Hi, we need a line-following robot car kit for secondary schools and coding clubs, about 1,000 a year. Pupils program it and race it along 25 mm black tape on white boards. They should be able to see all the electronics working, and a teacher should be able to swap a motor in five minutes with hand tools. Our lessons are written for a 5 V ATmega328 controller, so keep that. The schools already own 18650 cells (18.4 x 65 mm, 2.5 Ah) and chargers, so run it on those at 7.4 V. I want 3.5 hours on a charge, drawing no more than 5 W in normal running.

It should do 0.4 m/s on a straight and cross steps of 3 mm where the boards join, with 0.09 N m at each driven wheel before it stalls. It goes back into a storage tray with 240 x 150 x 90 mm per robot, and it should weigh under 500 g with cells. Pupils are rough: it has to take 100 N from above, over the driven wheels, when someone presses the cells in. They'll also jam a wheel or put the cells in backwards, and nothing may overheat when they do.

Parts and labour should come in under €45 without the cells, or the clubs won't buy it. We're a small workshop for school lab equipment, with two people on the assembly bench, and no single tool may cost more than €1,500.

The designer's answer:

## What the track and the pupils ask

- **Speed.** On a 60 mm wheel, 0.4 m/s is 127 rpm.
- **Steps.** If the drive wheels carry the whole 4.4 N of weight, each has 2.2 N. On a 3 mm step the lever is √(30² − 27²) = 13.1 mm, so each needs 0.029 N m. The brief's 0.09 N m covers that three times.
- **Hand load.** 100 N over the axle puts 50 N on each wheel. This sizes the frame; the robot's own weight doesn't.
- **Energy.** 5 W for 3.5 h is 17.5 Wh. Two 2.5 Ah cells in series hold 18.5 Wh.

## Choosing the layout

| Question | Chosen | Rejected, and why |
|---|---|---|
| Drive | two driven wheels and a castor | Four driven wheels add 84 g of motors and 54 g of wheels and save a 28 g castor: about 560 g, over the limit |
| Frame | interlocking flat acrylic | A moulded chassis breaks the €1,500 tool limit. Bent aluminium would lie 1.8 mm under live solder joints |
| Sensors | 92 to 105 mm ahead of the axle | Under the axle they give no warning. At 0.4 m/s, 105 mm gives 0.26 s |
| Wheel | turned aluminium | A moulded wheel needs too dear a tool. A 3 mm acrylic disc grips the shaft over only 3 mm |

x runs forward from the drive axle. The cells sit at the rear, the circuit board in the middle and the castor at x = 150. A window in the deck shows most of the sensor bar and saves about 17 g.

## Two motors across a 100 mm frame

Each gear motor lies in line with its wheel. From mounting face to solder tags it is 46 mm, so two take 92 of the 100 mm between the side rails. The tyres then measure 135.5 mm across, inside the tray's 150.

The motor is a bought 9 V type with a 1:25 steel gearbox and a 4 mm steel D shaft.

| Per wheel | Needed | Available |
|---|---|---|
| Stall torque | 0.09 N m | 0.09 N m at 0.55 A (class figure) |
| Speed at 0.02 N m | 127 rpm | 250 x (1 − 0.02/0.09) = 194 rpm, or 0.61 m/s |
| Shaft under 50 N | below yield, about 240 MPa | 50 N x 9.5 mm / 5.2 mm³ = 91 MPa at the start of the flat |

The wheel slides on until the shaft meets a shoulder, and an M3 set screw bears on the flat. Tightened to 0.2 N m, it presses with about 330 N. Friction alone then holds 330 x 0.15 x (2 + 1.5) mm = 0.17 N m, before the flat counts.

## Carrying a hand on 3 mm acrylic

Behind the plug window the deck is 47 mm wide. Spanning 100 mm between the rails, it would see 100 x 100/4 / 70 = 36 MPa. A cross rib 12 mm behind the axle props it outside a 58 mm opening, which brings this down to about 21 MPa for a push right over it. A push over the axle lies between the two figures. Acrylic breaks at about 70 MPa, but screw holes can double the stress beside them, so the deck has to be worked out with its holes before release.

The rib has a second job. The wheels stand outside the rails, so 50 N at 12 mm from the rail's middle tries to spread the rails at the bottom. The rib ties them with 50 x 12/21.5 = 28 N.

The deck's tabs rest on the lower edges of slots in the rails, and each rail rests on its gearbox's bearing boss. The vertical load therefore doesn't hang on screws; they keep the motor from tipping, turning or dropping out.

The cells lie behind the axle, so a hard push on them tips the nose up: by 48°, if only the rails' rounded undersides stopped it. Each rail therefore has a heel 4.5 mm above the floor, which stops the nose at 6.5°. Ending level with the deck, the heels would hold a push only up to 24 mm behind the axle, and the rear cell's middle is at 23.5 mm. They reach 8 mm further back, which covers the whole holder. Over a board's edge that the wheels have just dropped off, 4.5 - 3 = 1.5 mm is left under them.

## Changing a motor in minutes

The boss sits in a rail slot that is open below. Loosen one set screw, pull the wheel, take out two M2.5 screws and one plug, and the motor drops out. The cemented frame stays together.

## Seeing 25 mm tape and clearing 3 mm steps

Five reflective sensors sit at y = 0, ±21.5 and ±52. On this tape the middle one sees offsets up to 12.5 mm and the next pair 9 to 34 mm, so they overlap. The outer pair starts at 39.5 mm. The program must remember the side across that 5.5 mm gap.

The sensor faces are 7.4 mm above the floor, which leaves 4.4 mm over a step. The castor's wheel swings past the bar with about 7 mm to spare in plan.

## Power that survives mistakes

The cells feed a protection board, a 3 A rocker switch, a resettable fuse and a crowbar diode. This diode, all the fuses and other small parts, such as the 5 V regulator, the bridge's flyback diodes and the sensor bar's 74HC14, are specified but aren't in the model yet; the two circuit boards need places for them. A boost module holds 9 V for the motors, so speed doesn't sag as the cells empty. Normal running takes 2 x 0.16 A x 9 V / 0.9 + 0.2 A x 7.4 V = 4.7 W.

The protection board sits ahead of the fuse and the diode, so they can't save it from reversed cells; the holder has to. Ribs beside each plus contact stand 0.6 mm proud of it, and a reversed cell's flat end stops on them. The right way round, a cell's 1.2 mm button reaches in between them.

The L298 bridge is large, visible and easy to explain in class, but it loses about 2 V. With both wheels stalled that is 2.2 W, hence its heat sink. Each motor has a resettable fuse that trips at 0.4 A, below the 0.55 A stall on 9 V. Were the bridge fed straight from the cells, flat ones would stall a motor at (6.4 − 2) V / 12.8 ohm = 0.34 A, which may not trip it. So a soldered link, not a jumper, ties the bridge to 9 V. A motor jammed at part power, just under 0.4 A, has to be tested for heat.

The battery, motor and sensor leads plug in under the circuit board, through the deck. The battery's latched plug fits no other socket. Nine wires run back from the sensor bar, and no cable crosses a moving joint.

## Pieces and how they're made

At 1,000 a year, one sheet thickness and no frame tooling serve the price.

| Piece | Material | Process and what it asks |
|---|---|---|
| Deck, 2 rails, cross rib | clear acrylic, 3 mm | laser; slots 0.3 mm larger than their tabs; annealed at 80 °C before solvent cementing |
| 2 wheel discs | aluminium 6061-T6 | turned and dished in two chuckings, then drilled and tapped |
| 2 tyres | natural rubber | compression moulded; the groove must stretch off its core |
| Carrier and sensor boards | FR4, 1.6 mm | etched, fitted, soldered |
| Motors, castor, holder, switch, modules, heat sink, plugs, screws | various | bought |

## Order on the bench

1. Melt the board spacers into the deck. Fit the switch, cell holder and protection board, and solder their leads.
2. Cement on the right rail, the cross rib and the left rail.
3. Screw on the castor, then the soldered carrier board. Plug in the battery and sensor leads while the underside is open.
4. Slide the motors up, screw them fast and plug them in.
5. Hang and plug in the sensor bar. Fit the tyred wheels, then the cells.

## Check against the brief

| Target | Verdict |
|---|---|
| 240 x 150 x 90 mm | Met: 219 x 136 x 79 with the castor swung forward, 209 long otherwise |
| Under 500 g | To be weighed; the parts add up to about 450 g |
| 0.4 m/s | To be tested on tape; the drive gives 0.61 m/s |
| 3 mm steps | Clearance met, with 4.4 mm left under the sensors and 1.5 mm under the heels; climbing to be tested |
| 0.09 N m a wheel | To be tested; no margin over the class figure, and the motor's 0.4 A fuse allows it only briefly. If it falls short, the gearbox needs a higher reduction, for which the speed leaves room |
| 100 N on the deck | To be tested: the shaft holds on paper, but the deck at its holes, the gearbox bush, heels and cemented joints are unproven |
| 7.4 V, 5 W, 3.5 h | Voltage met; 4.7 W and 3.7 h at 5 W are calculated, to be tested |
| Jammed wheel, reversed cells | To be tested once the fuses and the crowbar diode have their places on the carrier board, above all a motor jammed at part power, just under 0.4 A; on paper a reversed cell can't touch the recessed plus contacts, which has to be tried with the schools' cells |
| 18650 cells, ATmega328 at 5 V | Controller met; whether the schools' cells reach the recessed contacts has to be tried, as flat-topped ones stop on the ribs, 0.6 mm short. To the buyer: do the cells have raised buttons? If not, the holder must change, and reversed cells must be blocked ahead of the protection board |
| Electronics in view | Partly missed: the carrier board and the middle 90 mm of the sensor bar lie open, and the bar's ends with the outer sensors show through the deck, which is clear because a black one would hide them. The protection board is out of sight, in its sleeve under the deck. To the buyer: may the protection board stay hidden under the cells? |
| Motor swap in 5 minutes | To be tested |
| Tool under €1,500 | Not costed; the tyre mould is the only moulding tool |
| Under €45 | Not costed; the laser-cut frame, single sheet thickness, shared rail and bought drives serve it |

Trade-offs I accept:

- The cells lie 14 mm behind the axle, so a hard push tips the nose up. Hold the nose while loading them. Pupils will forget, and then the heels stop it at 6.5°.
- There are no encoders, so the program can't measure wheel speed.
- A cracked rail means a new frame, because it is cemented.
- The wheel hub clears the gearbox screw heads by only 0.6 mm.

design.py (build123d, millimetres) builds the pieces and their assembly, and ends with product, the parts list, where each made piece names the folder of its shop programs. Its other words: bodies: what moves as one, the first standing still; joins: how the copies of a body hold; joints: a tree, each at 0 in the pose drawn; holds_by: the pair that keeps a setting, or hand, or load; rolls: how it runs on the floor; cables: drawn only; order: each copy with the way it comes from, and how far; show: about six seconds of the product at work; along: threaded on before the wire is fixed; yearly: how many are made in a year; spec: the ratings, loads, sizes and flows of such a product; drives: what moves each axis. Part 1 of 2:

FILE: design.py
from build123d import *


# The robot drives toward +x; x = 0 is the drive axle, +y is its left side.
SIDES = (-1, 1)  # right, left
STANDING = (Align.CENTER, Align.CENTER, Align.MIN)
HANGING = (Align.CENTER, Align.CENTER, Align.MAX)
M3, M3_CLEAR, M2_5, M2_5_CLEAR, COUNTERSINK_D, NUT_HEIGHT = 3, 3.4, 2.5, 2.9, 6.7, 2.4
SLIP, SEAT_PLAY, RUN_PLAY, LEAD_IN = 0.05, 0.1, 0.2, 0.3

# Frame
SHEET = 3
DECK_Z = 42  # underside
DECK_TOP = DECK_Z + SHEET
DECK_REAR, DECK_NOSE, DECK_HALF, NOSE_CUT = -34, 166.5, 50, 30
WINDOW_REAR, WINDOW_FRONT, WINDOW_HALF, WINDOW_CUT = 75, 133.5, 45, 24.5
EAR_X, EAR_LENGTH, EAR_HALF, CORNER_R = 91, 17, 65, 0.5
TAB_LENGTH, SLOT_PLAY = 16, 0.3  # a tab behind each wheel
RAIL_TOP, RAIL_BOTTOM, RAIL_TAPER_X = 47.5, 29, 107
LOBE_BOTTOM, LOBE_R = 15, 13
HEEL_REAR, HEEL_FRONT, HEEL_ROOT, HEEL_BOTTOM = -42, -32, -16, 4.5  # stops the nose when a hand tips it up, and clears a 3 mm step
BOSS_PLAY = 0.4  # each rail rests on its gearbox's bearing boss, in a slot that is open below
SOCKET_WINDOW, SOCKET_WINDOW_Y = (14, 60), -3  # lets the carrier's lower sockets through
LEAD_HOLE = 10  # for the holder's solder tags
SPIGOT_D = 4  # of the carrier's spacers, which are melted into the deck
RIB_X, RIB_BOTTOM, RIB_TAB = -12, 19, 6  # the cross rib keeps the rails square where the motors hang on them
RIB_OPENING, RIB_OPENING_R = (58, 10), 3  # for the holder's nuts and the leads

# Gear motor of the GA20-130 pattern, 1:25; z runs along its shaft from the mounting face
GEARBOX_D, GEARBOX_LENGTH, BOSS_D, BOSS_HEIGHT = 20, 18, 7, 2.5
BOLT_PITCH, BOLT_DEPTH = 15, 4  # its two M2.5 mounting holes
BOLTS = [(s * BOLT_PITCH / 2, 0) for s in SIDES]
SHAFT_D, SHAFT_FIT, SHAFT_FLAT, SHAFT_END, FLAT_LENGTH = 4, 0.02, 3.5, 12, 8  # a steel D shaft
SHAFT_ROOT, COLLAR_D, COLLAR_Z, COLLAR_LENGTH = -9, 9, -5, 2  # its last gear, drawn as a plain collar
MOTOR_D, MOTOR_FLATS, MOTOR_LENGTH, MOTOR_CAP, MOTOR_TAIL = 20, 15, 25, 5, (8, 2)  # size 130
MOTOR_BACK = -GEARBOX_LENGTH - MOTOR_LENGTH
MOTOR_TAG, MOTOR_TAG_PITCH = (2, 0.3, 3), 14

# Drive wheel
WHEEL_D, TYRE_WIDTH, TYRE_BORE, TYRE_EDGE_R = 60, 8.5, 50, 0.8
TYRE_STRETCH = 1
AXLE_Z, WHEEL_Y = WHEEL_D / 2, 63.5
DISC_D, RIM_WIDTH = 54, 6  # the rim lies in the tyre's groove
DISH_D, DISH_DEPTH = 46, 4  # the inner side is dished; both its corners have the depth as their radius
DISC_HOLES, DISC_HOLE_D, DISC_HOLE_CIRCLE, DISC_CENTRE_D = 6, 10, 32, 3.2
HUB_D, HUB_END, EDGE_BREAK = 13, 8.5, 0.5
SOCKET_FLOOR = WHEEL_Y - DECK_HALF - SHAFT_END  # the socket is 4 H7 for the motor's D shaft, whose end stops on this shoulder
SET_SCREW_Z, SET_SCREW_LENGTH = HUB_END - 3, 5
WHEEL_ANGLE = {-1: 18, 1: -35}

# Castor, 25 mm, on a 37 x 31 plate with holes on 30 x 23.5
CASTOR_X, CASTOR_HOLES, CASTOR_PLATE, CASTOR_SHEET = 150, (23.5, 30), (31, 37), 1.2
CASTOR_SPACER, CASTOR_D, CASTOR_WIDTH, CASTOR_TRAIL, CASTOR_ANGLE = 8, 25, 14, 14, 78
CASTOR_Z = DECK_Z - CASTOR_SPACER
CASTOR_DROP = CASTOR_Z - CASTOR_D / 2
FORK_HALF, FORK_TOP, AXLE_D = 9.5, -4.2, 4
BALLS, BALL_D, RACE_R, RACE_Z, KINGPIN_D = 12, 3, 6.5, -3, 5
CASTOR_POSTS = [(CASTOR_X + a * CASTOR_HOLES[0] / 2, b * CASTOR_HOLES[1] / 2) for a in SIDES for b in SIDES]
SPACER_FLATS = 4.7

# Cells, holder, protection and switch
CELL_D, CELL_LENGTH, CELL_PITCH = 18.4, 65, 19
HOLDER_X, HOLDER_WIDTH, HOLDER_LENGTH, HOLDER_HEIGHT = -14, 40, 74, 18.5
HOLDER_FLOOR, HOLDER_WALL, HOLDER_END, HOLDER_SIDE, HOLDER_LIP = 2, 1.2, 1.8, 14.5, (9.5, 32)
CELL_Z = HOLDER_FLOOR + CELL_D / 2
HOLDER_INSIDE = HOLDER_LENGTH / 2 - HOLDER_END
EYELET_Z, EYELET_D, RECESS_D, RECESS_DEPTH, BUTTON_HEIGHT, STRIP = 10.5, 2.6, 7.5, 0.9, 1, 0.3
MINUS_END = CELL_LENGTH + BUTTON_HEIGHT - HOLDER_INSIDE
SPRING_FITTED = HOLDER_INSIDE - STRIP - MINUS_END
HOLDER_SCREWS = [(0, s * 9) for s in SIDES]  # between the cells
SPRING_WIRE = 0.6
POLE_RIB, POLE_RIB_X = (2, BUTTON_HEIGHT + 0.6), 5.2  # beside each plus contact, to hold a reversed cell's flat end off it
TAG_X, TAG_Y, TAG_WIDTH, TAG_DROP = 2.2, 22, 2, 5
GUARD_AT, GUARD_SIZE, GUARD_PAD = (-25, 14), (8, 38, 1.6), (1.8, 3, 0.2)  # the cells' protection board, on its tape under the deck
GUARD_PADS = {name: (x, end * (GUARD_SIZE[1] - GUARD_PAD[1] - 1) / 2) for name, x, end in (("P+", -2.6, -1), ("B-", 0, -1), ("B+", 2.6, -1), ("P-", -2, 1), ("BM", 2, 1))}
SLEEVE_WALL, SLEEVE_END, CELL_WIRE = 0.5, 4, 1.5  # its glue-lined shrink sleeve is shut round the leads at both ends
GUARD_WIRE_Z = -SLEEVE_WALL - GUARD_SIZE[2] - GUARD_PAD[2] - CELL_WIRE / 2
SWITCH_AT, SWITCH_BEZEL, SWITCH_CUT, SWITCH_DEPTH = (-21, -43), (15, 10.5), (13.5, 8.5), 9  # the KCD11 cut-out
SWITCH_TAGS, SWITCH_TAG_DROP = (-4.5, 0), 13
ROCKER_SIZE, ROCKER_SWING = (10.4, 6.2), 24

# Carrier board: x from its rear edge, y from its middle
PCB, PITCH, PCB_HOLE, LEAD_D, PAD_HOLE, LEAD_OUT, CONTACT_GRIP = 1.6, 2.54, 3.2, 0.8, 1, 1.2, 0.01
CARRIER_X, CARRIER_LENGTH, CARRIER_WIDTH, CARRIER_SPACER = 6.5, 66, 87, 3
CARRIER_Z = DECK_TOP + CARRIER_SPACER
CARRIER_HOLES = [(x, s * 39.6) for x in (7, 62) for s in SIDES]
SINK_AT, SINK_WIDTH, SINK_FRONT, SINK_BACK, SINK_HEIGHT = (28.5, -1.7), 23.5, 7, 9, 29
SINK_WEB, SINK_PAD, SINK_FIN, SINK_FINS = 1.6, 3, 1, (2.7, 7.1)
SINK_WALL_Y = (SINK_WIDTH - SINK_FIN) / 2
SINK_PORTS, PORT_MOUTH, PORT_PIN = [(-1.9, s * (SINK_WALL_Y + SINK_FINS[1]) / 2) for s in SIDES], 1, 5  # for its two solder pins
STOUT_PIN, STOUT_HOLE = 1.5, 1.7  # of the heat sink and the battery socket
DRIVER_HOLE_Z, DRIVER_TAB, DRIVER_BODY, DRIVER_FOOT = 19, 1.6, (4.5, 20, 10.7), 4  # Multiwatt 15
DRIVER_PINS = [((9.66, 4.58)[k % 2], (k - 7) * PITCH / 2) for k in range(15)]
CONTROLLER_AT, CONTROLLER_SIZE, MODULE_LIFT = (54.5, -4.8), (18, 33), 2.5
CONTROLLER_PINS = [(s * 3 * PITCH, (k - 5) * PITCH) for s in (1, -1) for k in range(12)] + [(-2 * PITCH, (k - 1.5) * PITCH) for k in range(2)]
CONTROLLER_CHIPS = [(-5.1, -10.7), (4.8, -10.4), (1.4, -4.2), (-1.3, -4.2), (-4.8, 9.3), (5.3, 9.8), (5.3, 14.9)]  # resistors and capacitors
CONTROLLER_LAMPS = [(0.05, -4.2), (4.2, 12.3)]
CONVERTER_AT, CONVERTER_SIZE = (28.3, 34.3), (36, 17)
CONVERTER_PINS = [(a * 15, b * 3.4) for a in SIDES for b in SIDES]
CAPACITORS = {"Battery": ((36.5, -28), 10, 20, 5), "Bridge": ((25, -28.5), 8, 11.5, 3.5), "Logic": ((23.5, 17.8), 5, 11, 2)}  # place, diameter, height, pitch
DIP_AT, DIP_SIZE = (54.8, 37), (6.7, 9.8, 5.6)
DIP_PINS = [(a * PITCH / 2, b * 1.5 * PITCH) for a in SIDES for b in SIDES]
LINK_AT, LINK_PITCH, LINK_RISE, PROGRAM_AT = (49.2, -27.4), 2 * PITCH, 1.5, (56.6, -30.6)
XH_PITCH, XH_DEPTH, XH_HEIGHT, XH_OFFSET, XH_FLOOR, XH_PLUG = 2.5, 5.75, 7, 0.5, 2, 7.7  # JST XH
VH_PITCH, VH_WIDTH, VH_BODY, VH_BASE, VH_PINS, VH_MATED = 3.96, 7.9, (-4.8, 2), 3.2, 10.9, 16.5  # JST VH, for the battery alone: no motor socket takes its plug
VH_WALL, VH_BARB, VH_LATCH = (1.7, 5.5, 9.4), (0.6, 2), (0.9, 4, 13)
SOCKET_X, BATTERY_SOCKET_Y, MOTOR_SOCKET_Y, SENSOR_SOCKET_Y = 13.5, -27.5, {-1: -16.5, 1: 21.5}, 2.4  # on the underside

# Sensor bar: x from its rear edge, y from its middle
BAR_X, BAR_SPACER, BAR_HALF, BAR_ARM = 83.5, 18, 64.5, 16
BAR_NOSE, BAR_NOSE_HALF, BAR_NECK_HALF, BAR_NOSE_CUT = 32.5, 12.5, 21, 3.5
BAR_Z = DECK_Z - BAR_SPACER - PCB
BAR_POSTS = [(EAR_X + a * 4.6, s * 59.5) for a in SIDES for s in SIDES]
BAR_HOLES = [(x - BAR_X, y) for x, y in BAR_POSTS] + [(3.9, s * 36) for s in SIDES]
SENSORS = [(8.5, 52), (8.5, 21.5), (21.8, 0), (8.5, -21.5), (8.5, -52)]
SENSOR_BODY, SENSOR_POSTS, SENSOR_POST_HOLE, SENSOR_LEADS = (10.6, 6.2, 15), 3.8, 2.5, (5.5, PITCH)  # TCRT5000L on its sleeve
HEADER_X, WAYS, HEADER_LIFT, PLUG_LENGTH = 2, 9, 3.4, 12


def row(count, pitch):
    """Places along y, about the origin."""
    return [(0, (k - (count - 1) / 2) * pitch) for k in range(count)]


def shifted(at, places):
    return [(at[0] + x, at[1] + y) for x, y in places]


# ---------------------------------------------------------------- frame

def make_deck():
    with BuildPart() as deck:
        with BuildSketch() as plan:
            with Locations((DECK_REAR, 0)):
                Rectangle(DECK_NOSE - DECK_REAR, 2 * DECK_HALF, align=(Align.MIN, Align.CENTER))
            chamfer(plan.vertices().group_by(Axis.X)[-1], NOSE_CUT)
            fillet(plan.vertices().group_by(Axis.X)[-1], 2 * CORNER_R)
            with Locations((EAR_X, 0)):
                RectangleRounded(EAR_LENGTH, 2 * EAR_HALF, CORNER_R)
            Rectangle(TAB_LENGTH, 2 * (DECK_HALF + SHEET))
        extrude(amount=SHEET)
        with BuildSketch() as openings:
            with Locations((WINDOW_REAR, 0)):
                Rectangle(WINDOW_FRONT - WINDOW_REAR, 2 * WINDOW_HALF, align=(Align.MIN, Align.CENTER))
            chamfer(openings.vertices().group_by(Axis.X)[-1], WINDOW_CUT)
            fillet(openings.vertices(), CORNER_R)
            with Locations((CARRIER_X + SOCKET_X, SOCKET_WINDOW_Y)):
                RectangleRounded(*SOCKET_WINDOW, 2)
            with Locations(SWITCH_AT):
                Rectangle(*SWITCH_CUT)
            with Locations(*[(HOLDER_X, s * TAG_Y) for s in SIDES]):
                Circle(LEAD_HOLE / 2)
            with Locations(*CASTOR_POSTS, *BAR_POSTS, *shifted((HOLDER_X, 0), HOLDER_SCREWS)):
                Circle(M3_CLEAR / 2)
            with Locations(*shifted((CARRIER_X, 0), CARRIER_HOLES)):
                Circle(SPIGOT_D / 2)
        extrude(amount=SHEET, mode=Mode.SUBTRACT)
    return deck.part


def make_rail():
    """Either side rail, about the axle; the deck's tab and ear lie on the lower edges of their slots."""
    front = DECK_NOSE - NOSE_CUT
    corners = [(HEEL_REAR, HEEL_BOTTOM), (HEEL_FRONT, HEEL_BOTTOM), (HEEL_ROOT, LOBE_BOTTOM), (-DECK_REAR, LOBE_BOTTOM), (-DECK_REAR, RAIL_BOTTOM),
               (RAIL_TAPER_X, RAIL_BOTTOM), (front, DECK_Z), (front, RAIL_TOP), (DECK_REAR, RAIL_TOP), (DECK_REAR, RAIL_BOTTOM), (HEEL_REAR, LOBE_BOTTOM)]
    with BuildPart() as rail:
        with BuildSketch() as side:
            Polygon(*[(x, z - AXLE_Z) for x, z in corners], align=None)
            fillet(side.vertices().group_by(Axis.Y)[1], LOBE_R)
            fillet(side.vertices().group_by(Axis.Y)[0], 2 * CORNER_R)
            fillet(side.vertices().filter_by_position(Axis.Y, DECK_Z - AXLE_Z, RAIL_TOP), CORNER_R)
            for x, length in ((0, TAB_LENGTH), (EAR_X, EAR_LENGTH)):
                with Locations((x, DECK_Z - AXLE_Z)):
                    Rectangle(length + SLOT_PLAY, SHEET + SLOT_PLAY, align=(Align.CENTER, Align.MIN), mode=Mode.SUBTRACT)
            with Locations((RIB_X, RIB_BOTTOM + RIB_TAB / 2 - AXLE_Z)):
                Rectangle(SHEET + SLOT_PLAY, RIB_TAB + SLOT_PLAY, mode=Mode.SUBTRACT)
            with Locations(*BOLTS):
                Circle(M2_5_CLEAR / 2, mode=Mode.SUBTRACT)
            with Locations((0, (BOSS_D - AXLE_Z) / 2)):
                SlotOverall(AXLE_Z, BOSS_D + BOSS_PLAY, rotation=90, mode=Mode.SUBTRACT)
            fillet(side.vertices().filter_by_position(Axis.X, -BOSS_D, BOSS_D).group_by(Axis.Y)[0], 2 * CORNER_R)
        extrude(amount=SHEET)
    return rail.part


def make_cross_rib():
    # Stands under the deck between the rails, with a tab in each; y = 0 is its lower edge
    height = DECK_Z - RIB_BOTTOM
    with BuildPart() as rib:
        with BuildSketch():
            Rectangle(2 * DECK_HALF, height, align=(Align.CENTER, Align.MIN))
            Rectangle(2 * (DECK_HALF + SHEET), RIB_TAB, align=(Align.CENTER, Align.MIN))
            with Locations((0, height)):
                RectangleRounded(RIB_OPENING[0], 2 * RIB_OPENING[1], RIB_OPENING_R, mode=Mode.SUBTRACT)
        extrude(amount=SHEET)
    return rib.part


# ---------------------------------------------------------------- drive wheel

def make_wheel_disc():
    """The hub points along +z, toward the rail."""
    face = RIM_WIDTH / 2
    with BuildPart() as disc:
        with BuildSketch(Plane.XZ) as half:
            Polygon((DISC_CENTRE_D / 2, -face), (DISC_D / 2, -face), (DISC_D / 2, face), (HUB_D / 2, face), (HUB_D / 2, HUB_END),
                    (SHAFT_D / 2, HUB_END), (SHAFT_D / 2, SOCKET_FLOOR), (DISC_CENTRE_D / 2, SOCKET_FLOOR), align=None)
            chamfer(half.vertices().group_by(Axis.X)[-1] + half.vertices().group_by(Axis.Y)[-1], EDGE_BREAK)
            chamfer(half.vertices().group_by(Axis.X)[0].sort_by(Axis.Y)[0], EDGE_BREAK)
            with Locations(((HUB_D + DISH_D) / 4, face)):
                SlotOverall((DISH_D - HUB_D) / 2, 2 * DISH_DEPTH, mode=Mode.SUBTRACT)
        revolve(axis=Axis.Z)
        with Locations(Plane((0, 0, -face), x_dir=(1, 0, 0), z_dir=(0, 0, -1))):
            with PolarLocations(DISC_HOLE_CIRCLE / 2, DISC_HOLES):
                CounterSinkHole(DISC_HOLE_D / 2, DISC_HOLE_D / 2 + EDGE_BREAK, counter_sink_angle=90)
        with Locations(Plane((0, 0, SET_SCREW_Z), z_dir=(0, 1, 0))):
            Cylinder(M3 / 2, HUB_D, align=STANDING, mode=Mode.SUBTRACT)  # M3
    return disc.part


def make_tyre():
    with BuildPart() as tyre:
        with BuildSketch(Plane.XZ):
            with Locations((TYRE_BORE / 2, 0)):
                RectangleRounded((WHEEL_D - TYRE_BORE) / 2, TYRE_WIDTH, TYRE_EDGE_R, align=(Align.MIN, Align.CENTER))
            Rectangle(DISC_D - TYRE_STRETCH, RIM_WIDTH, mode=Mode.SUBTRACT)
        revolve(axis=Axis.Z)
    return tyre.part


# ---------------------------------------------------------------- gear motor, bought

def make_gearbox():
    with BuildPart() as gearbox:
        Cylinder(GEARBOX_D / 2, GEARBOX_LENGTH, align=HANGING)
        Cylinder(BOSS_D / 2, BOSS_HEIGHT, align=STANDING)
        rims = gearbox.edges().filter_by(GeomType.CIRCLE)
        chamfer([rims.sort_by(Axis.Z)[-1], *rims.group_by(SortBy.RADIUS)[-1]], LEAD_IN)
        with Locations(*BOLTS):
            Cylinder(M2_5 / 2, BOLT_DEPTH, align=HANGING, mode=Mode.SUBTRACT)
        with Locations((0, 0, SHAFT_ROOT - RUN_PLAY)):
            Cylinder((SHAFT_D + SLIP) / 2, GEARBOX_LENGTH, align=STANDING, mode=Mode.SUBTRACT)
        with Locations((0, 0, COLLAR_Z)):
            Cylinder(COLLAR_D / 2 + RUN_PLAY, COLLAR_LENGTH + RUN_PLAY, mode=Mode.SUBTRACT)
    return gearbox.part


def make_output_shaft():
    """Its flat looks toward -y."""
    with BuildPart() as shaft:
        with Locations((0, 0, SHAFT_ROOT)):
            Cylinder((SHAFT_D - SHAFT_FIT) / 2, SHAFT_END - SHAFT_ROOT, align=STANDING)
        chamfer(shaft.edges().sort_by(Axis.Z)[-1], RUN_PLAY)
        with Locations((0, 0, COLLAR_Z)):
            Cylinder(COLLAR_D / 2, COLLAR_LENGTH)
        with Locations((0, SHAFT_D / 2 - SHAFT_FLAT, SHAFT_END)):
            Box(SHAFT_D, SHAFT_D, FLAT_LENGTH, align=(Align.CENTER, Align.MAX, Align.MAX), mode=Mode.SUBTRACT)
    return shaft.part


def motor_section():
    with BuildSketch() as section:
        Circle(MOTOR_D / 2)
        Rectangle(MOTOR_FLATS, MOTOR_D, mode=Mode.INTERSECT)
    return section.sketch


def make_motor_can():
    with BuildPart() as can:
        extrude(Pos(Z=-GEARBOX_LENGTH) * motor_section(), amount=MOTOR_CAP - MOTOR_LENGTH)
    return can.part


def make_motor_cap():
    with BuildPart() as cap:
        extrude(Pos(Z=MOTOR_BACK) * motor_section(), amount=MOTOR_CAP)
        with Locations((0, 0, MOTOR_BACK)):
            Cylinder(MOTOR_TAIL[0] / 2, MOTOR_TAIL[1], align=HANGING)
            with Locations(*row(2, MOTOR_TAG_PITCH)):
                Box(*MOTOR_TAG, align=STANDING, mode=Mode.SUBTRACT)
    return cap.part


def make_motor_brush():
    """Seated in the cap, with its solder tag standing out."""
    with BuildPart() as brush:
        Box(*MOTOR_TAG, align=HANGING)
        fillet(brush.edges().group_by(Axis.Z)[0].filter_by(Axis.Y), CORNER_R)
        Box(*MOTOR_TAG, align=STANDING)
    return brush.part


# ---------------------------------------------------------------- castor, bought; z = 0 is the top of its plate

def make_castor_plate():
    low = RACE_Z + 0.2
    with BuildPart() as plate:
        with BuildSketch():
            RectangleRounded(*CASTOR_PLATE, 4)
            with GridLocations(*CASTOR_HOLES, 2, 2):
                Circle(M3_CLEAR / 2, mode=Mode.SUBTRACT)
            Circle(12, mode=Mode.SUBTRACT)
        extrude(amount=-CASTOR_SHEET)
        with BuildSketch(Plane.XZ):  # the pressed race
            Polygon((2, low), (11, low), (12.6, -CASTOR_SHEET), (12.6, 0), (11.8, 0), (10.3, low + CASTOR_SHEET), (2, low + CASTOR_SHEET), align=None)
            with Locations((RACE_R, RACE_Z)):
                Circle(BALL_D / 2 + CASTOR_SHEET)
                Circle(BALL_D / 2, mode=Mode.SUBTRACT)
            with Locations((RACE_R, low)):
                Rectangle(2 * RACE_R, BALL_D, align=(Align.CENTER, Align.MAX), mode=Mode.SUBTRACT)
        revolve(axis=Axis.Z)
    return plate.part


def make_castor_kingpin():
    low, under = RACE_Z + 0.2, FORK_TOP - CASTOR_SHEET - SEAT_PLAY
    with BuildPart() as pin:
        with BuildSketch(Plane.XZ):
            Polygon((0, under - 1), (4.5, under - 1), (4.5, under), (KINGPIN_D / 2, under), (KINGPIN_D / 2, low), (2, low), (2, low + CASTOR_SHEET),
                    (3.2, low + CASTOR_SHEET), (3.2, -0.8), (0, -0.6), align=None)
        revolve(axis=Axis.Z)
    return pin.part


def make_castor_ball():
    with BuildPart() as ball:
        Sphere(BALL_D / 2)
    return ball.part


def make_castor_fork():
    rear = -CASTOR_TRAIL - 4.5
    with BuildPart() as fork:
        with BuildSketch(Plane.XY.offset(FORK_TOP)):
            Circle(FORK_HALF)
            Rectangle(-rear, 2 * FORK_HALF, align=(Align.MAX, Align.CENTER))
        extrude(amount=-CASTOR_Z)
        with BuildSketch(Plane.XY.offset(FORK_TOP - CASTOR_SHEET)):
            Circle(FORK_HALF - CASTOR_SHEET)
            Rectangle(-rear, 2 * (FORK_HALF - CASTOR_SHEET), align=(Align.MAX, Align.CENTER))
        extrude(amount=-CASTOR_Z, mode=Mode.SUBTRACT)
        with BuildSketch(Plane.XZ) as cheek:
            Polygon((FORK_HALF, FORK_TOP), (-FORK_HALF - 3, FORK_TOP), (rear - 2.5, -CASTOR_DROP - 8), (FORK_HALF, FORK_TOP - 3), align=None)
            fillet(cheek.vertices().sort_by(Axis.Y)[0], 4.2)
        extrude(amount=FORK_HALF, both=True, mode=Mode.INTERSECT)
        with Locations((0, 0, RACE_Z)):
            Torus(RACE_R, BALL_D / 2, mode=Mode.SUBTRACT)
        Hole((KINGPIN_D + RUN_PLAY) / 2)
        with Locations(Plane((-CASTOR_TRAIL, 0, -CASTOR_DROP), z_dir=(0, 1, 0))):
            Hole(AXLE_D / 2)
    return fork.part


def make_castor_axle():
    """A rivet with a flat head at +z and a rolled, hollow end."""
    r, out = AXLE_D / 2, FORK_HALF + 1.2
    with BuildPart() as axle:
        with BuildSketch(Plane.XZ) as half:
            Polygon((0, out), (4, out), (4, FORK_HALF), (r, FORK_HALF), (r, -FORK_HALF), (3.6, -FORK_HALF), (3.6, -out), (2.1, -out),
                    (2.1, -FORK_HALF - 0.3), (1.4, -FORK_HALF), (1.4, 2 - FORK_HALF), (0, 2 - FORK_HALF), align=None)
            fillet(half.vertices().filter_by(lambda v: abs(v.Y) > out - 0.1 and v.X > 0), 0.7)
        revolve(axis=Axis.Z)
    return axle.part


def make_castor_wheel():
    hub = FORK_HALF - CASTOR_SHEET - RUN_PLAY
    with BuildPart() as wheel:
        with BuildSketch(Plane.XZ) as half:
            with BuildLine():
                tread = ThreePointArc((CASTOR_D / 2 - 0.8, CASTOR_WIDTH / 2), (CASTOR_D / 2, 0), (CASTOR_D / 2 - 0.8, -CASTOR_WIDTH / 2))
                side = [(9.4, CASTOR_WIDTH / 2), (9, 1), (4.2, 1), (4, hub), ((AXLE_D + RUN_PLAY) / 2, hub)]
                Polyline(tread @ 0, *side, *[(r, -z) for r, z in reversed(side)], tread @ 1)
            make_face()
            fillet(half.vertices().group_by(Axis.X)[-1], 1.2)
            fillet(half.vertices().filter_by_position(Axis.X, 9.3, 9.5), 0.8)
        revolve(axis=Axis.Z)
    return wheel.part


# ---------------------------------------------------------------- cells, holder, protection and switch, bought

def make_cell():
    with BuildPart() as cell:
        Cylinder(CELL_D / 2, CELL_LENGTH - 1.2, align=STANDING)
        fillet(cell.edges().filter_by(GeomType.CIRCLE), 0.5)
        with Locations((0, 0, CELL_LENGTH - 1.2)):  # the sleeve's rim stands round the top
            Cylinder(CELL_D / 2 - 1.8, STRIP, align=HANGING, mode=Mode.SUBTRACT)
        Cylinder(3.3, CELL_LENGTH, align=STANDING)
        with Locations((0, 0, CELL_LENGTH - 5)):
            Torus(CELL_D / 2 + 0.7, 1, mode=Mode.SUBTRACT)
    return cell.part


def holder_end(end):
    """The inside of an end wall, facing -y at either end; local x and y are the holder's x and z."""
    return Plane((0, end * HOLDER_INSIDE, 0), x_dir=(1, 0, 0), z_dir=(0, -1, 0))


def holder_contact(x, end, height):
    """A contact button on an end wall, with the eyelet that rivets it."""
    wall = HOLDER_END - RECESS_DEPTH
    with BuildPart() as contact:
        with Locations(Plane((x, end * HOLDER_INSIDE, EYELET_Z), z_dir=(0, end, 0))):
            Cylinder(4, STRIP, align=HANGING)
            Cylinder(2.6, height, align=HANGING)
            Cylinder(EYELET_D / 2, wall, align=STANDING)
            with Locations((0, 0, wall)):
                Cylinder(EYELET_D / 2 + 0.7, 0.5, align=STANDING)
            Cylinder(EYELET_D / 2 - 0.4, HOLDER_END, align=STANDING, mode=Mode.SUBTRACT)
    return contact.part


def spring_rivet(end):
    """Holds a spring's inmost turn to its contact."""
    with BuildPart() as rivet:
        with Locations(Plane((end * CELL_PITCH / 2, end * (HOLDER_INSIDE - STRIP), EYELET_Z), z_dir=(0, -end, 0))):
            Cylinder(EYELET_D / 2, SPRING_WIRE, align=STANDING)
            with Locations((0, 0, SPRING_WIRE)):
                Cylinder(EYELET_D / 2 + 0.7, STRIP, align=STANDING)
    return rivet.part


def solder_tag(x, end):
    # A strip down an end wall and along the floor, and through that to a tag
    with BuildPart() as strip:
        with BuildSketch(holder_end(end)):
            with Locations((x, HOLDER_FLOOR)):
                Rectangle(TAG_WIDTH, EYELET_Z - HOLDER_FLOOR, align=(Align.CENTER, Align.MIN))
        extrude(amount=end * STRIP)
        with Locations((x, end * (HOLDER_INSIDE + TAG_Y) / 2, HOLDER_FLOOR)):
            Box(TAG_WIDTH, HOLDER_INSIDE - TAG_Y, STRIP, align=STANDING)
        with Locations((x, end * TAG_Y, HOLDER_FLOOR + STRIP)):
            Box(TAG_WIDTH, STRIP, HOLDER_FLOOR + STRIP + TAG_DROP, align=HANGING)
    return strip.part


def make_holder_lead(way):
    """Plus (way 1) or minus (-1), on the right end wall."""
    x, tag = way * CELL_PITCH / 2, way * TAG_X
    with BuildPart() as lead:
        add(holder_contact(x, -1, BUTTON_HEIGHT if way > 0 else STRIP))
        with BuildSketch(holder_end(-1)):
            with Locations(((x + tag) / 2 - way, EYELET_Z)):
                Rectangle(abs(x - tag), TAG_WIDTH)
        extrude(amount=-STRIP)
        add(solder_tag(tag, -1))
        if way < 0:
            add(spring_rivet(-1))
    return lead.part


def make_holder_link():
    """Puts the two cells in series at the left end; its tag lets the protection board watch each cell."""
    with BuildPart() as link:
        add(holder_contact(-CELL_PITCH / 2, 1, BUTTON_HEIGHT))
        with BuildSketch(holder_end(1)):
            with Locations((0, EYELET_Z)):
                Rectangle(CELL_PITCH, TAG_WIDTH)
                with Locations((CELL_PITCH / 2, 0)):
                    Circle(4)
        extrude(amount=STRIP)
        add([spring_rivet(1), solder_tag(TAG_X, 1)])
    return link.part


def make_cell_spring():
    # A conical coil, 9 long when free; its turns are drawn as one shell
    with BuildPart() as spring:
        Cone(4, 2.8, SPRING_FITTED, align=STANDING)
        with Locations((0, 0, SPRING_WIRE)):
            Cone(3.3, 2.2, SPRING_FITTED - SPRING_WIRE, align=STANDING, mode=Mode.SUBTRACT)
        Hole(EYELET_D / 2)
    return spring.part


def make_holder():
    half, inner = HOLDER_WIDTH / 2, HOLDER_WIDTH / 2 - HOLDER_WALL
    contacts = [make_holder_lead(1), make_holder_lead(-1), make_holder_link()]
    with BuildPart() as holder:
        with BuildSketch(Plane.XZ.offset(HOLDER_LIP[0])):
            with BuildLine():
                curl = ThreePointArc((half, HOLDER_SIDE - 1), (half - 0.5, HOLDER_SIDE + 1), (inner - 0.9, HOLDER_SIDE + 2.4))
                Polyline(curl @ 1, (inner - 0.9, HOLDER_SIDE + 0.8), (inner, HOLDER_SIDE - 1), curl @ 0)
            make_face()
            mirror(about=Plane.YZ)
        extrude(amount=HOLDER_LIP[1] - HOLDER_LIP[0])
        mirror(about=Plane.XZ)
        with BuildSketch(Plane.XZ):
            Rectangle(HOLDER_WIDTH, HOLDER_SIDE, align=(Align.CENTER, Align.MIN))
            with Locations((0, HOLDER_FLOOR)):
                Rectangle(2 * inner, HOLDER_SIDE, align=(Align.CENTER, Align.MIN), mode=Mode.SUBTRACT)
        extrude(amount=HOLDER_INSIDE, both=True)
        with BuildSketch(*[Plane.XZ.offset(s * 14) for s in SIDES]):  # saddles
            Rectangle(HOLDER_WIDTH, CELL_Z - 2, align=(Align.CENTER, Align.MIN))
            with Locations(*[(s * CELL_PITCH / 2, CELL_Z) for s in SIDES]):
                Circle(CELL_D / 2 + SLIP, mode=Mode.SUBTRACT)
        extrude(amount=HOLDER_WALL / 2, both=True)
        for end in SIDES:
            with BuildSketch(holder_end(end)) as wall:
                Rectangle(HOLDER_WIDTH, HOLDER_HEIGHT, align=(Align.CENTER, Align.MIN))
                fillet(wall.vertices().group_by(Axis.Y)[-1], HOLDER_HEIGHT - HOLDER_SIDE)
            extrude(amount=-end * HOLDER_END)
            with Locations((0, end * (HOLDER_INSIDE - 3), 0)):
                Box(0.5, 6, HOLDER_HEIGHT - 1, align=STANDING)
            with Locations(*[(s * POLE_RIB_X - end * CELL_PITCH / 2, end * (HOLDER_INSIDE - POLE_RIB[1] / 2), 0) for s in SIDES]):
                Box(*POLE_RIB, HOLDER_HEIGHT - 1, align=STANDING)
            with Locations(*[Plane((s * CELL_PITCH / 2, end * HOLDER_LENGTH / 2, EYELET_Z), z_dir=(0, end, 0)) for s in SIDES]):
                Cylinder(RECESS_D / 2, RECESS_DEPTH, align=HANGING, mode=Mode.SUBTRACT)
            with Locations((0, end * HOLDER_LENGTH / 2, HOLDER_FLOOR)):
                Box(HOLDER_WALL, RECESS_DEPTH, EYELET_Z - HOLDER_FLOOR, align=STANDING, mode=Mode.SUBTRACT)
        with Locations(*[Plane((x * CELL_PITCH / 2, end * HOLDER_INSIDE, EYELET_Z), z_dir=(0, end, 0)) for x, end in ((1, -1), (-1, -1), (-1, 1))]):
            Cylinder(EYELET_D / 2, HOLDER_END, align=STANDING, mode=Mode.SUBTRACT)
        add(contacts, mode=Mode.SUBTRACT)
        with Locations(*[(*at, HOLDER_FLOOR) for at in HOLDER_SCREWS]):
            CounterSinkHole(PCB_HOLE / 2, COUNTERSINK_D / 2, counter_sink_angle=90)
    return holder.part


def make_protection_board():
    # Its pads, the controller and two double MOSFETs face away from the deck, which is at z = 0
    with BuildPart() as board:
        with Locations((0, 0, -SLEEVE_WALL)):
            Box(*GUARD_SIZE, align=HANGING)
        with Locations((0, 0, -SLEEVE_WALL - GUARD_SIZE[2])):
            with Locations(*GUARD_PADS.values()):
                Box(*GUARD_PAD, align=HANGING)
            for y, size in ((-7, (6.4, 3, 1.1)), (0, (6.4, 3, 1.1)), (8, (2.8, 2.9, 1.1))):
                with Locations((0, y)):
                    Box(*size, align=HANGING)
    return board.part


def make_protection_sleeve():
    # Covers every pad, and grips each lead where it leaves
    width, length, _ = GUARD_SIZE
    room = -GUARD_WIRE_Z + CELL_WIRE / 2 + SEAT_PLAY - SLEEVE_WALL
    with BuildPart() as sleeve:
        with BuildSketch(Plane.XZ):
            RectangleRounded(width + 2 * SLEEVE_WALL, room + 2 * SLEEVE_WALL, SLEEVE_WALL, align=(Align.CENTER, Align.MAX))
        extrude(amount=length / 2 + SLEEVE_END, both=True)
        with Locations((0, 0, -SLEEVE_WALL)):
            Box(width, length, room, align=HANGING, mode=Mode.SUBTRACT)
        with Locations(*[Plane((x, y, GUARD_WIRE_Z), z_dir=(0, y, 0)) for x, y in GUARD_PADS.values()]):
            Cylinder((CELL_WIRE + SEAT_PLAY) / 2, 2 * SLEEVE_END, align=STANDING, mode=Mode.SUBTRACT)
    return sleeve.part


def make_switch_body():
    length, width = (size - RUN_PLAY for size in SWITCH_CUT)
    with BuildPart() as body:
        Box(*SWITCH_BEZEL, 1.5, align=STANDING)
        chamfer(body.edges().group_by(Axis.Z)[-1], 0.6)
        Box(length, width, SWITCH_DEPTH, align=HANGING)
        with BuildSketch(Plane.XZ):  # snap wings
            Polygon((-length / 2 - 0.6, -SHEET), (-length / 2, -SHEET - 4), (length / 2, -SHEET - 4), (length / 2 + 0.6, -SHEET), align=None)
        extrude(amount=2, both=True)
        with Locations(*[(x, 0) for x in SWITCH_TAGS]):
            Box(0.6, 3.6, SWITCH_TAG_DROP, align=HANGING)
        Box(ROCKER_SIZE[0] + 0.4, ROCKER_SIZE[1] + 0.4, SWITCH_DEPTH, mode=Mode.SUBTRACT)
        with Locations(Plane.XZ):
            Cylinder(0.65, width, mode=Mode.SUBTRACT)
    return body.part


def make_switch_rocker():
    with BuildPart() as rocker:
        with BuildSketch(Plane.XZ):
            Circle(ROCKER_SIZE[0] / 2)
            Polygon((-6, -2), (6, -2), (6, 3.3), (0, 2.1), (-6, 3.3), align=None, mode=Mode.INTERSECT)
        extrude(amount=ROCKER_SIZE[1] / 2, both=True)
        with Locations(Plane.XZ):
            Cylinder(0.6, SWITCH_CUT[1] - 2 * RUN_PLAY)
    return rocker.part


# ---------------------------------------------------------------- carrier board and what stands on it

def capacitor_leads(kind):
    return row(2, CAPACITORS[kind][3])


CARRIER_PADS = {
    "driver": shifted(SINK_AT, DRIVER_PINS), "controller": shifted(CONTROLLER_AT, CONTROLLER_PINS), "converter": shifted(CONVERTER_AT, CONVERTER_PINS),
    "DIP switch": shifted(DIP_AT, DIP_PINS), "supply link": shifted(LINK_AT, row(2, LINK_PITCH)), "programming": shifted(PROGRAM_AT, row(5, XH_PITCH)),
    "sensors": shifted((SOCKET_X, SENSOR_SOCKET_Y), row(WAYS, XH_PITCH)),
    **{name: shifted((SOCKET_X, y), row(2, XH_PITCH)) for name, y in zip(("right motor", "left motor"), MOTOR_SOCKET_Y.values())},
    **{f"{kind} capacitor": shifted(CAPACITORS[kind][0], capacitor_leads(kind)) for kind in CAPACITORS}}
STOUT_PADS = {"cells": shifted((SOCKET_X, BATTERY_SOCKET_Y), row(2, VH_PITCH)), "heat sink": shifted(SINK_AT, SINK_PORTS)}


def make_carrier_board():
    with BuildPart() as board:
        with BuildSketch():
            Rectangle(CARRIER_LENGTH, CARRIER_WIDTH, align=(Align.MIN, Align.CENTER))
            with Locations(*CARRIER_HOLES):
                Circle(PCB_HOLE / 2, mode=Mode.SUBTRACT)
            with Locations(*[at for pads in CARRIER_PADS.values() for at in pads]):
                Circle(PAD_HOLE / 2, mode=Mode.SUBTRACT)
            with Locations(*[at for pads in STOUT_PADS.values() for at in pads]):
                Circle(STOUT_HOLE / 2, mode=Mode.SUBTRACT)
        extrude(amount=PCB)
    return board.part


def sink_section():
    """x = 0 is the face that the driver lies on."""
    with BuildSketch() as section:
        Rectangle(SINK_WEB, 2 * SINK_WALL_Y, align=(Align.MAX, Align.CENTER))
        Rectangle(SINK_PAD, 2 * SINK_FINS[0], align=(Align.MAX, Align.CENTER))
        with Locations(*[(-SINK_BACK, s * y) for y in SINK_FINS for s in SIDES]):
            Rectangle(SINK_BACK, SINK_FIN, align=(Align.MIN, Align.CENTER))
        with Locations(*[(-SINK_BACK, s * SINK_WALL_Y) for s in SIDES]):
            Rectangle(SINK_BACK + SINK_FRONT, SINK_FIN, align=(Align.MIN, Align.CENTER))
        with Locations(*[(0, y) for _, y in SINK_PORTS]):
            Rectangle(SINK_PAD, SINK_WALL_Y - SINK_FINS[1], align=(Align.MAX, Align.CENTER))
        fillet(section.vertices().group_by(Axis.X)[0] + section.vertices().group_by(Axis.X)[-1], 0.4)
        with Locations(*SINK_PORTS):
            Circle(STOUT_PIN / 2, mode=Mode.SUBTRACT)
            Rectangle(SINK_PAD, PORT_MOUTH, align=(Align.MAX, Align.CENTER), mode=Mode.SUBTRACT)
    return section.sketch


def make_heat_sink():
    with BuildPart() as sink:
        extrude(sink_section(), amount=SINK_HEIGHT)
        with Locations(Plane((0, 0, DRIVER_HOLE_Z), z_dir=(1, 0, 0))):
            Hole(M3 / 2)  # M3
    return sink.part


def make_sink_pin():
    with BuildPart() as pin:
        with Locations((0, 0, PORT_PIN)):
            Cylinder(STOUT_PIN / 2, PORT_PIN + PCB + LEAD_OUT, align=HANGING)
        chamfer(pin.edges().sort_by(Axis.Z)[0], LEAD_IN)
    return pin.part


def driver_notches():
    """A half-round notch in each side of the package."""
    with BuildPart() as notches:
        with Locations(*[Plane((0, s * DRIVER_BODY[1] / 2, DRIVER_FOOT + 5), z_dir=(1, 0, 0)) for s in SIDES]):
            Cylinder(0.8, DRIVER_BODY[0], align=STANDING)
    return notches.part


def make_driver_tab():
    with BuildPart() as tab:
        with BuildSketch(Plane.YZ) as face:
            with Locations((0, DRIVER_FOOT)):
                Rectangle(DRIVER_BODY[1], DRIVER_HOLE_Z + 2.9 - DRIVER_FOOT, align=(Align.CENTER, Align.MIN))
            chamfer(face.vertices().group_by(Axis.Y)[-1], 2.8)
            with Locations((0, DRIVER_HOLE_Z)):
                Circle(1.85, mode=Mode.SUBTRACT)
        extrude(amount=DRIVER_TAB)
        add(driver_notches(), mode=Mode.SUBTRACT)
    return tab.part


def make_driver_body():
    thick, width, height = DRIVER_BODY
    with BuildPart() as body:
        with Locations((DRIVER_TAB, 0, DRIVER_FOOT)):
            Box(thick - DRIVER_TAB, width, height, align=(Align.MIN, Align.CENTER, Align.MIN))
        chamfer(body.faces().sort_by(Axis.X)[-1].edges(), 0.3)
        with Locations(*[Plane((thick, s * 6.8, DRIVER_FOOT + 4), z_dir=(1, 0, 0)) for s in SIDES]):
            Cylinder(0.9, 0.4, mode=Mode.SUBTRACT)
        add(driver_notches(), mode=Mode.SUBTRACT)
    return body.part


def make_driver_lead(reach):
    """Cranked from under the body out to its row of holes."""
    root, half = DRIVER_TAB + 1.2, 0.3
    with BuildPart() as lead:
        with BuildSketch(Plane.XZ):
            with BuildLine():
                FilletPolyline((root, DRIVER_FOOT), (root, DRIVER_FOOT - 1), (reach, 1.4), (reach, -PCB - LEAD_OUT), radius=0.8)
            trace(line_width=2 * half)
        extrude(amount=half, both=True)
    return lead.part


def make_module_pin():
    """A header pin, with its solder on top of the module."""
    top = MODULE_LIFT + PCB
    with BuildPart() as pin:
        with BuildSketch(Plane.XZ):
            Polygon((0, -PCB - LEAD_OUT), (LEAD_D / 2, -PCB - LEAD_OUT), (LEAD_D / 2, top), (0.85, top), (0.3, top + 1.2), (0.3, top + 1.8), (0, top + 1.8), align=None)
        revolve(axis=Axis.Z)
    return pin.part


def make_header_strip(ways):
    with BuildPart() as strip:
        with BuildSketch():
            Rectangle(PITCH - 0.8, ways * PITCH)
            with Locations(*row(ways, PITCH)):
                RectangleRounded(PITCH, PITCH - 0.1, 0.5)
                Circle(LEAD_D / 2, mode=Mode.SUBTRACT)
        extrude(amount=MODULE_LIFT)
    return strip.part


def make_controller():
    length = CONTROLLER_SIZE[1]
    with BuildPart() as module:
        with BuildSketch():
            Rectangle(*CONTROLLER_SIZE)
            with Locations(*CONTROLLER_PINS):
                Circle(LEAD_D / 2, mode=Mode.SUBTRACT)
            with Locations(*[(x, 1.2 - length / 2) for _, x in row(6, PITCH)], *[(x, length / 2 - 1.3) for _, x in row(4, PITCH)]):
                Circle(PAD_HOLE / 2, mode=Mode.SUBTRACT)
        extrude(amount=PCB)
    return module.part


def make_block(length, width, height, edge=0.15):
    """The body of a surface-mount part on a module."""
    with BuildPart() as block:
        Box(length, width, height, align=STANDING)
        chamfer(block.edges().group_by(Axis.Z)[-1], edge)
    return block.part


def make_legged_block(length, width, height, legs, pitch):
    """A small-outline part, with so many legs on each long side."""
    body = make_block(length, width, height)
    with BuildPart() as part:
        add(body)
        with GridLocations(pitch, 0, legs, 1):
            Box(0.4, width + 1.2, STRIP, align=STANDING)
    return part.part


def make_chip_leads():
    """The 32 leads of a 7 mm TQFP."""
    with BuildPart() as leads:
        with BuildSketch():
            Rectangle(6.4, 6.4)
            with GridLocations(0, 0.8, 1, 8):
                Rectangle(9, 0.4)
            with GridLocations(0.8, 0, 8, 1):
                Rectangle(0.4, 9)
        extrude(amount=2 * STRIP)
        Box(7.6, 7.6, STRIP, align=STANDING, mode=Mode.SUBTRACT)
    return leads.part


def make_processor():
    body, leads = make_block(7, 7, 1.2), make_chip_leads()
    with BuildPart() as chip:
        add(body)
        add(leads, mode=Mode.SUBTRACT)
    return chip.part


def make_reset_button():
    with BuildPart() as button:
        Box(4, 2.4, STRIP, align=STANDING)
        Box(3, 1.5, 1.5, align=STANDING)
        chamfer(button.edges().group_by(Axis.Z)[-1], 0.15)
    return button.part


def make_reset_switch():
    body, button = make_block(6, 3.5, 1.6), make_reset_button()
    with BuildPart() as switch:
        add(body)
        add(Pos(Z=1) * button, mode=Mode.SUBTRACT)
    return switch.part


def make_converter():
    with BuildPart() as module:
        with BuildSketch():
            RectangleRounded(*CONVERTER_SIZE, 1.8)
            with Locations(*CONVERTER_PINS):
                Circle(LEAD_D / 2, mode=Mode.SUBTRACT)
        extrude(amount=PCB)
    return module.part


def make_converter_pin():
    """A header pin under one of the converter's tinned pads."""
    with BuildPart() as pin:
        with Locations((0, 0, MODULE_LIFT + PCB)):
            Cylinder(LEAD_D / 2, MODULE_LIFT + 2 * PCB + LEAD_OUT, align=HANGING)
            Box(5, 3, 0.2, align=STANDING)
            Cone(1.3, 0.4, 1, align=STANDING)
    return pin.part


def make_inductor():
    with BuildPart() as inductor:
        with BuildSketch() as plan:
            Rectangle(10.2, 10.2)
            chamfer(plan.vertices(), 2.6)
        extrude(amount=4)
        with BuildSketch(Plane.XY.offset(4)):
            Circle(3.9)
            Circle(3.5, mode=Mode.SUBTRACT)
        extrude(amount=-0.6, mode=Mode.SUBTRACT)
    return inductor.part


def make_terminal():
    """A tinned end of the converter's inductor or diode."""
    return make_block(0.8, 2, 1.2)


def make_trimmer_screw():
    with BuildPart() as screw:
        Cylinder(1.1, 1.5, align=STANDING)
        Cylinder(0.6, 7, align=HANGING)
        with Locations((0, 0, -1)):
            Cylinder(0.9, 5, align=HANGING)  # the worm
        with Locations((0, 0, 1.5)):
            Box(0.5, 3, 1.2, mode=Mode.SUBTRACT)
    return screw.part


TRIMMER_SCREW = Location((3.4, 4.9, 3.2), (-90, 0, 0))


def make_trimmer():
    length, width, height = 9.6, 9.8, 4.6
    body, screw = make_block(length, width, height), make_trimmer_screw()
    with BuildPart() as trimmer:
        add(body)
        Box(length, width - 2, 0.4, align=STANDING, mode=Mode.SUBTRACT)  # it stands on two feet
        with Locations(*[(x, -width / 2) for _, x in row(4, 1.9)]):
            Box(0.6, 0.4, height, align=STANDING, mode=Mode.SUBTRACT)
        add(TRIMMER_SCREW * screw, mode=Mode.SUBTRACT)
    return trimmer.part


def make_capacitor(kind):
    """The sleeved can with its leads; the bare top is a part of its own."""
    _, d, height, _ = CAPACITORS[kind]
    with BuildPart() as can:
        Cylinder(d / 2, height, align=STANDING)
        fillet(can.edges().filter_by(GeomType.CIRCLE), 0.6)
        with Locations((0, 0, 2)):
            Torus(d / 2 + 0.5, 0.8, mode=Mode.SUBTRACT)
        with Locations((0, 0, height)):
            Cylinder(0.36 * d, 0.5, align=HANGING, mode=Mode.SUBTRACT)
        with Locations(*capacitor_leads(kind)):
            Cylinder(LEAD_D / 2, PCB + LEAD_OUT, align=HANGING)
    return can.part


def make_capacitor_top(kind):
    _, d, height, _ = CAPACITORS[kind]
    with BuildPart() as top:
        with Locations((0, 0, height - 0.1)):
            Cylinder(0.36 * d, 0.4, align=HANGING)
            for turn in (0, 90):
                Box(0.6 * d, 0.2, 0.3, rotation=(0, 0, turn), mode=Mode.SUBTRACT)
    return top.part


def make_dip_switch():
    length, width, height = DIP_SIZE
    with BuildPart() as switch:
        Box(*DIP_SIZE, align=STANDING)
        with Locations(*[(s * PITCH / 2, 0, height) for s in SIDES]):
            Box(1.5, 3.8, 1, align=HANGING, mode=Mode.SUBTRACT)
        with Locations(*[(s * length / 2, 0, height) for s in SIDES]):
            Box(0.8, 3, 3.6, align=HANGING, mode=Mode.SUBTRACT)
            with Locations((0, 0, -2.2)):  # the window of the cover's catch
                Box(1.6, 3, 1.4, align=HANGING, mode=Mode.SUBTRACT)
        with Locations(*DIP_PINS):
            Cylinder(LEAD_D / 2, PCB + LEAD_OUT, align=HANGING)
    return switch.part


def make_supply_link():
    """A tinned wire that ties the bridge to the 9 V supply."""
    half, foot = LINK_PITCH / 2, -PCB - LEAD_OUT
    with BuildPart() as link:
        with BuildLine(Plane.YZ) as path:
            FilletPolyline((-half, foot), (-half, LINK_RISE), (half, LINK_RISE), (half, foot), radius=0.8)
        with BuildSketch(Plane.XY.offset(foot)):
            with Locations((0, -half)):
                Circle(LEAD_D / 2)
        sweep(path=path.line)
    return link.part


def make_socket(ways):
    """JST XH, upright; the two key slots and the notches at its foot are in the +x wall."""
    length = (ways - 1) * XH_PITCH + 4.9
    with BuildPart() as socket:
        with Locations((-XH_OFFSET, 0, 0)):
            Box(XH_DEPTH, length, XH_HEIGHT, align=STANDING)
            with Locations((0, 0, XH_FLOOR)):
                Box(XH_DEPTH - 1.6, length - 1.6, XH_HEIGHT, align=STANDING, mode=Mode.SUBTRACT)
        with Locations(*[(XH_DEPTH / 2 - XH_OFFSET, y, XH_FLOOR + 1) for _, y in row(2, length - 4.2)]):
            Box(2, 1.4, XH_HEIGHT, align=STANDING, mode=Mode.SUBTRACT)
        with Locations(*[(XH_DEPTH / 2 - XH_OFFSET - 1.3, y, XH_HEIGHT - 2.6) for _, y in row(2, length)]):
            Box(0.8, 2, XH_HEIGHT, align=STANDING, mode=Mode.SUBTRACT)
        with Locations(*[(XH_DEPTH / 2 - XH_OFFSET, y) for _, y in row(ways, XH_PITCH)]):
            Box(2, 1.2, 0.7, align=STANDING, mode=Mode.SUBTRACT)
        with Locations(*[(x, y, -PCB - LEAD_OUT) for x, y in row(ways, XH_PITCH)]):
            Cylinder(LEAD_D / 2, PCB + LEAD_OUT + XH_HEIGHT - 1, align=STANDING)
    return socket.part


def make_plug(ways):
    """JST XHP housing, as it sits in its socket."""
    length = (ways - 1) * XH_PITCH + 4.9
    with BuildPart() as plug:
        with Locations((-XH_OFFSET, 0, XH_FLOOR)):
            Box(XH_DEPTH - 1.7, length - 1.7, XH_PLUG, align=STANDING)
            with Locations((0, 0, XH_PLUG)):
                Box(XH_DEPTH - 1.7, length, 1, align=HANGING)
        with Locations(*[(XH_DEPTH / 2 - XH_OFFSET - 0.6, y, XH_FLOOR + 1.5) for _, y in row(2, length - 4.2)]):
            Box(1.2, 1, XH_PLUG - 2.5, align=STANDING)
        with Locations(*row(ways, XH_PITCH)):
            Cylinder((LEAD_D - CONTACT_GRIP) / 2, XH_HEIGHT, align=STANDING, mode=Mode.SUBTRACT)
    return plug.part

def make_battery_socket():
    # JST VH, upright; the plug's latch catches behind the barb on its +x wall
    (rear, front), (thick, width, height), (barb, ramp) = VH_BODY, VH_WALL, VH_BARB
    face = front + thick
    with BuildPart() as socket:
        with Locations((rear, 0)):
            Box(front - rear, VH_WIDTH, VH_BASE, align=(Align.MIN, Align.CENTER, Align.MIN))
        with BuildSketch(Plane.XZ):
            Polygon((front, 0), (face, 0), (face, height - ramp), (face + barb, height - ramp), (face, height), (front, height), align=None)
        extrude(amount=width / 2, both=True)
        with Locations(*[(x, y, VH_PINS) for x, y in row(2, VH_PITCH)]):
            Cylinder(STOUT_PIN / 2, VH_PINS + PCB + LEAD_OUT, align=HANGING)
        chamfer(socket.edges().group_by(Axis.Z)[-1], LEAD_IN)
    return socket.part


def make_battery_plug():
    # JST VHR housing, as it sits on its socket; a thumb on the latch's tail frees it
    (rear, front), (thick, width, root) = VH_BODY, VH_LATCH
    hook_x, catch_z = front + VH_WALL[0] + SEAT_PLAY, VH_WALL[2] - VH_BARB[1] - SEAT_PLAY
    arm_x = hook_x + VH_BARB[0]
    with BuildPart() as plug:
        with Locations((rear, 0, VH_BASE)):
            Box(front - rear - SEAT_PLAY, VH_WIDTH, VH_MATED - VH_BASE, align=(Align.MIN, Align.CENTER, Align.MIN))
        with BuildSketch(Plane.XZ):
            Polygon((hook_x, catch_z), (arm_x, catch_z - 1.5), (arm_x + thick, catch_z - 1.5), (arm_x + thick, VH_MATED), (arm_x, VH_MATED), (arm_x, catch_z), align=None)
            with Locations((0, root)):
                Rectangle(arm_x, thick, align=(Align.MIN, Align.MIN))
        extrude(amount=width / 2, both=True)
        with Locations(*row(2, VH_PITCH)):
            Cylinder((STOUT_PIN - CONTACT_GRIP) / 2, VH_PINS + 1, align=STANDING, mode=Mode.SUBTRACT)
    return plug.part


# ---------------------------------------------------------------- sensor bar

def bar_corners():
    left = [(0, BAR_HALF), (BAR_ARM, BAR_HALF), (BAR_ARM, BAR_NECK_HALF), (BAR_ARM + BAR_NECK_HALF - BAR_NOSE_HALF, BAR_NOSE_HALF),
            (BAR_NOSE - BAR_NOSE_CUT, BAR_NOSE_HALF), (BAR_NOSE, BAR_NOSE_HALF - BAR_NOSE_CUT)]
    return [(x, -y) for x, y in left] + left[::-1]


def make_sensor_board():
    with BuildPart() as board:
        with BuildSketch():
            Polygon(*bar_corners(), align=None)
            with Locations(*BAR_HOLES):
                Circle(PCB_HOLE / 2, mode=Mode.SUBTRACT)
            with Locations(*shifted((HEADER_X, 0), row(WAYS, PITCH))):
                Circle(PAD_HOLE / 2, mode=Mode.SUBTRACT)
            with Locations(*SENSORS):
                with Locations(*row(2, SENSOR_POSTS)):
                    Circle(SENSOR_POST_HOLE / 2, mode=Mode.SUBTRACT)
                with GridLocations(*SENSOR_LEADS, 2, 2):
                    Circle(PAD_HOLE / 2, mode=Mode.SUBTRACT)
        extrude(amount=PCB)
    return board.part


def make_line_sensor():
    # Emitter and receiver, looking down from z = 0; their housing and its spacer sleeve are one block
    length, width, height = SENSOR_BODY
    with BuildPart() as sensor:
        with BuildSketch():
            RectangleRounded(length, width, 0.8)
        extrude(amount=-height)
        with Locations(*[(s * SENSOR_LEADS[0] / 2, 0, 1.8 - height) for s in SIDES]):
            Cylinder(1.9, 1.8, align=HANGING, mode=Mode.SUBTRACT)
            Sphere(1.5)
        with Locations(*row(2, SENSOR_POSTS)):
            Cylinder((SENSOR_POST_HOLE - 0.1) / 2, PCB + LEAD_OUT, align=STANDING)
        chamfer(sensor.edges().group_by(Axis.Z)[-1], 0.5)
        with GridLocations(*SENSOR_LEADS, 2, 2):
            Cylinder(LEAD_D / 2, PCB, align=STANDING)
    return sensor.part


def make_angle_pin():
    with BuildPart() as pin:
        with BuildLine(Plane.XZ) as path:
            FilletPolyline((0, -PCB - LEAD_OUT), (0, HEADER_LIFT), (-7.5, HEADER_LIFT), radius=0.8)
        with BuildSketch(Plane.XY.offset(-PCB - LEAD_OUT)):
            Circle(LEAD_D / 2)
        sweep(path=path.line)
    return pin.part


def make_bar_plug():
    """A single-row crimp housing on 2.54 mm; its mouth is at x = 0."""
    with BuildPart() as plug:
        Box(PLUG_LENGTH, WAYS * PITCH, PITCH, align=(Align.MAX, Align.CENTER, Align.CENTER))
        with Locations(*row(WAYS, PITCH)):
            with Locations((-PLUG_LENGTH / 2, 0, PITCH / 2)):
                Box(2.2, 1.5, 1, mode=Mode.SUBTRACT)
            with Locations(Plane.YZ):
                Cylinder((LEAD_D - CONTACT_GRIP) / 2, 7, align=HANGING, mode=Mode.SUBTRACT)
        with Locations(*[(0, y, PITCH / 2) for _, y in row(WAYS - 1, PITCH)]):
            Box(2 * PLUG_LENGTH, 0.2, 0.3, mode=Mode.SUBTRACT)
        with Locations((2.2 - PLUG_LENGTH, 0, PITCH / 2)):
            Box(0.3, WAYS * PITCH, 0.4, mode=Mode.SUBTRACT)
    return plug.part


# ---------------------------------------------------------------- fasteners, bought

def make_pan_screw(length, head_d=5.6, head_height=2.4):
    """M3, with a slot right across its cross recess."""
    with BuildPart() as screw:
        Cylinder(head_d / 2, head_height, align=STANDING)
        fillet(screw.edges().sort_by(Axis.Z)[-1], 0.55 * head_height)
        Cylinder(M3 / 2, length, align=HANGING)
        chamfer(screw.edges().sort_by(Axis.Z)[0], 0.35)
        with BuildSketch(Plane.XZ, Plane.YZ):
            Polygon((-0.3 * head_d, head_height), (-0.1 * head_d, 0.3 * head_height), (0.1 * head_d, 0.3 * head_height), (0.3 * head_d, head_height), align=None)
        extrude(amount=0.35, both=True, mode=Mode.SUBTRACT)
        with Locations((0, 0, head_height)):
            Box(head_d, 0.6, 0.8, align=HANGING, mode=Mode.SUBTRACT)
    return screw.part


def make_button_screw(length, head_d=4.7, head_height=1.4):
    """M2.5, for a 1.5 key."""
    with BuildPart() as screw:
        Cylinder(head_d / 2, head_height, align=STANDING)
        fillet(screw.edges().sort_by(Axis.Z)[-1], 1.2)
        Cylinder(M2_5 / 2, length, align=HANGING)
        chamfer(screw.edges().sort_by(Axis.Z)[0], LEAD_IN)
        with BuildSketch(Plane.XY.offset(head_height)):
            RegularPolygon(0.75, 6, major_radius=False)
        extrude(amount=-1, mode=Mode.SUBTRACT)
    return screw.part


def make_countersunk_screw(length):
    with BuildPart() as screw:
        Cone(M3 / 2, COUNTERSINK_D / 2, (COUNTERSINK_D - M3) / 2, align=HANGING)
        Cylinder(M3 / 2, length, align=HANGING)
        chamfer(screw.edges().sort_by(Axis.Z)[0], 0.3)
        with BuildSketch():
            RegularPolygon(1, 6, major_radius=False)
        extrude(amount=-1.3, mode=Mode.SUBTRACT)
    return screw.part
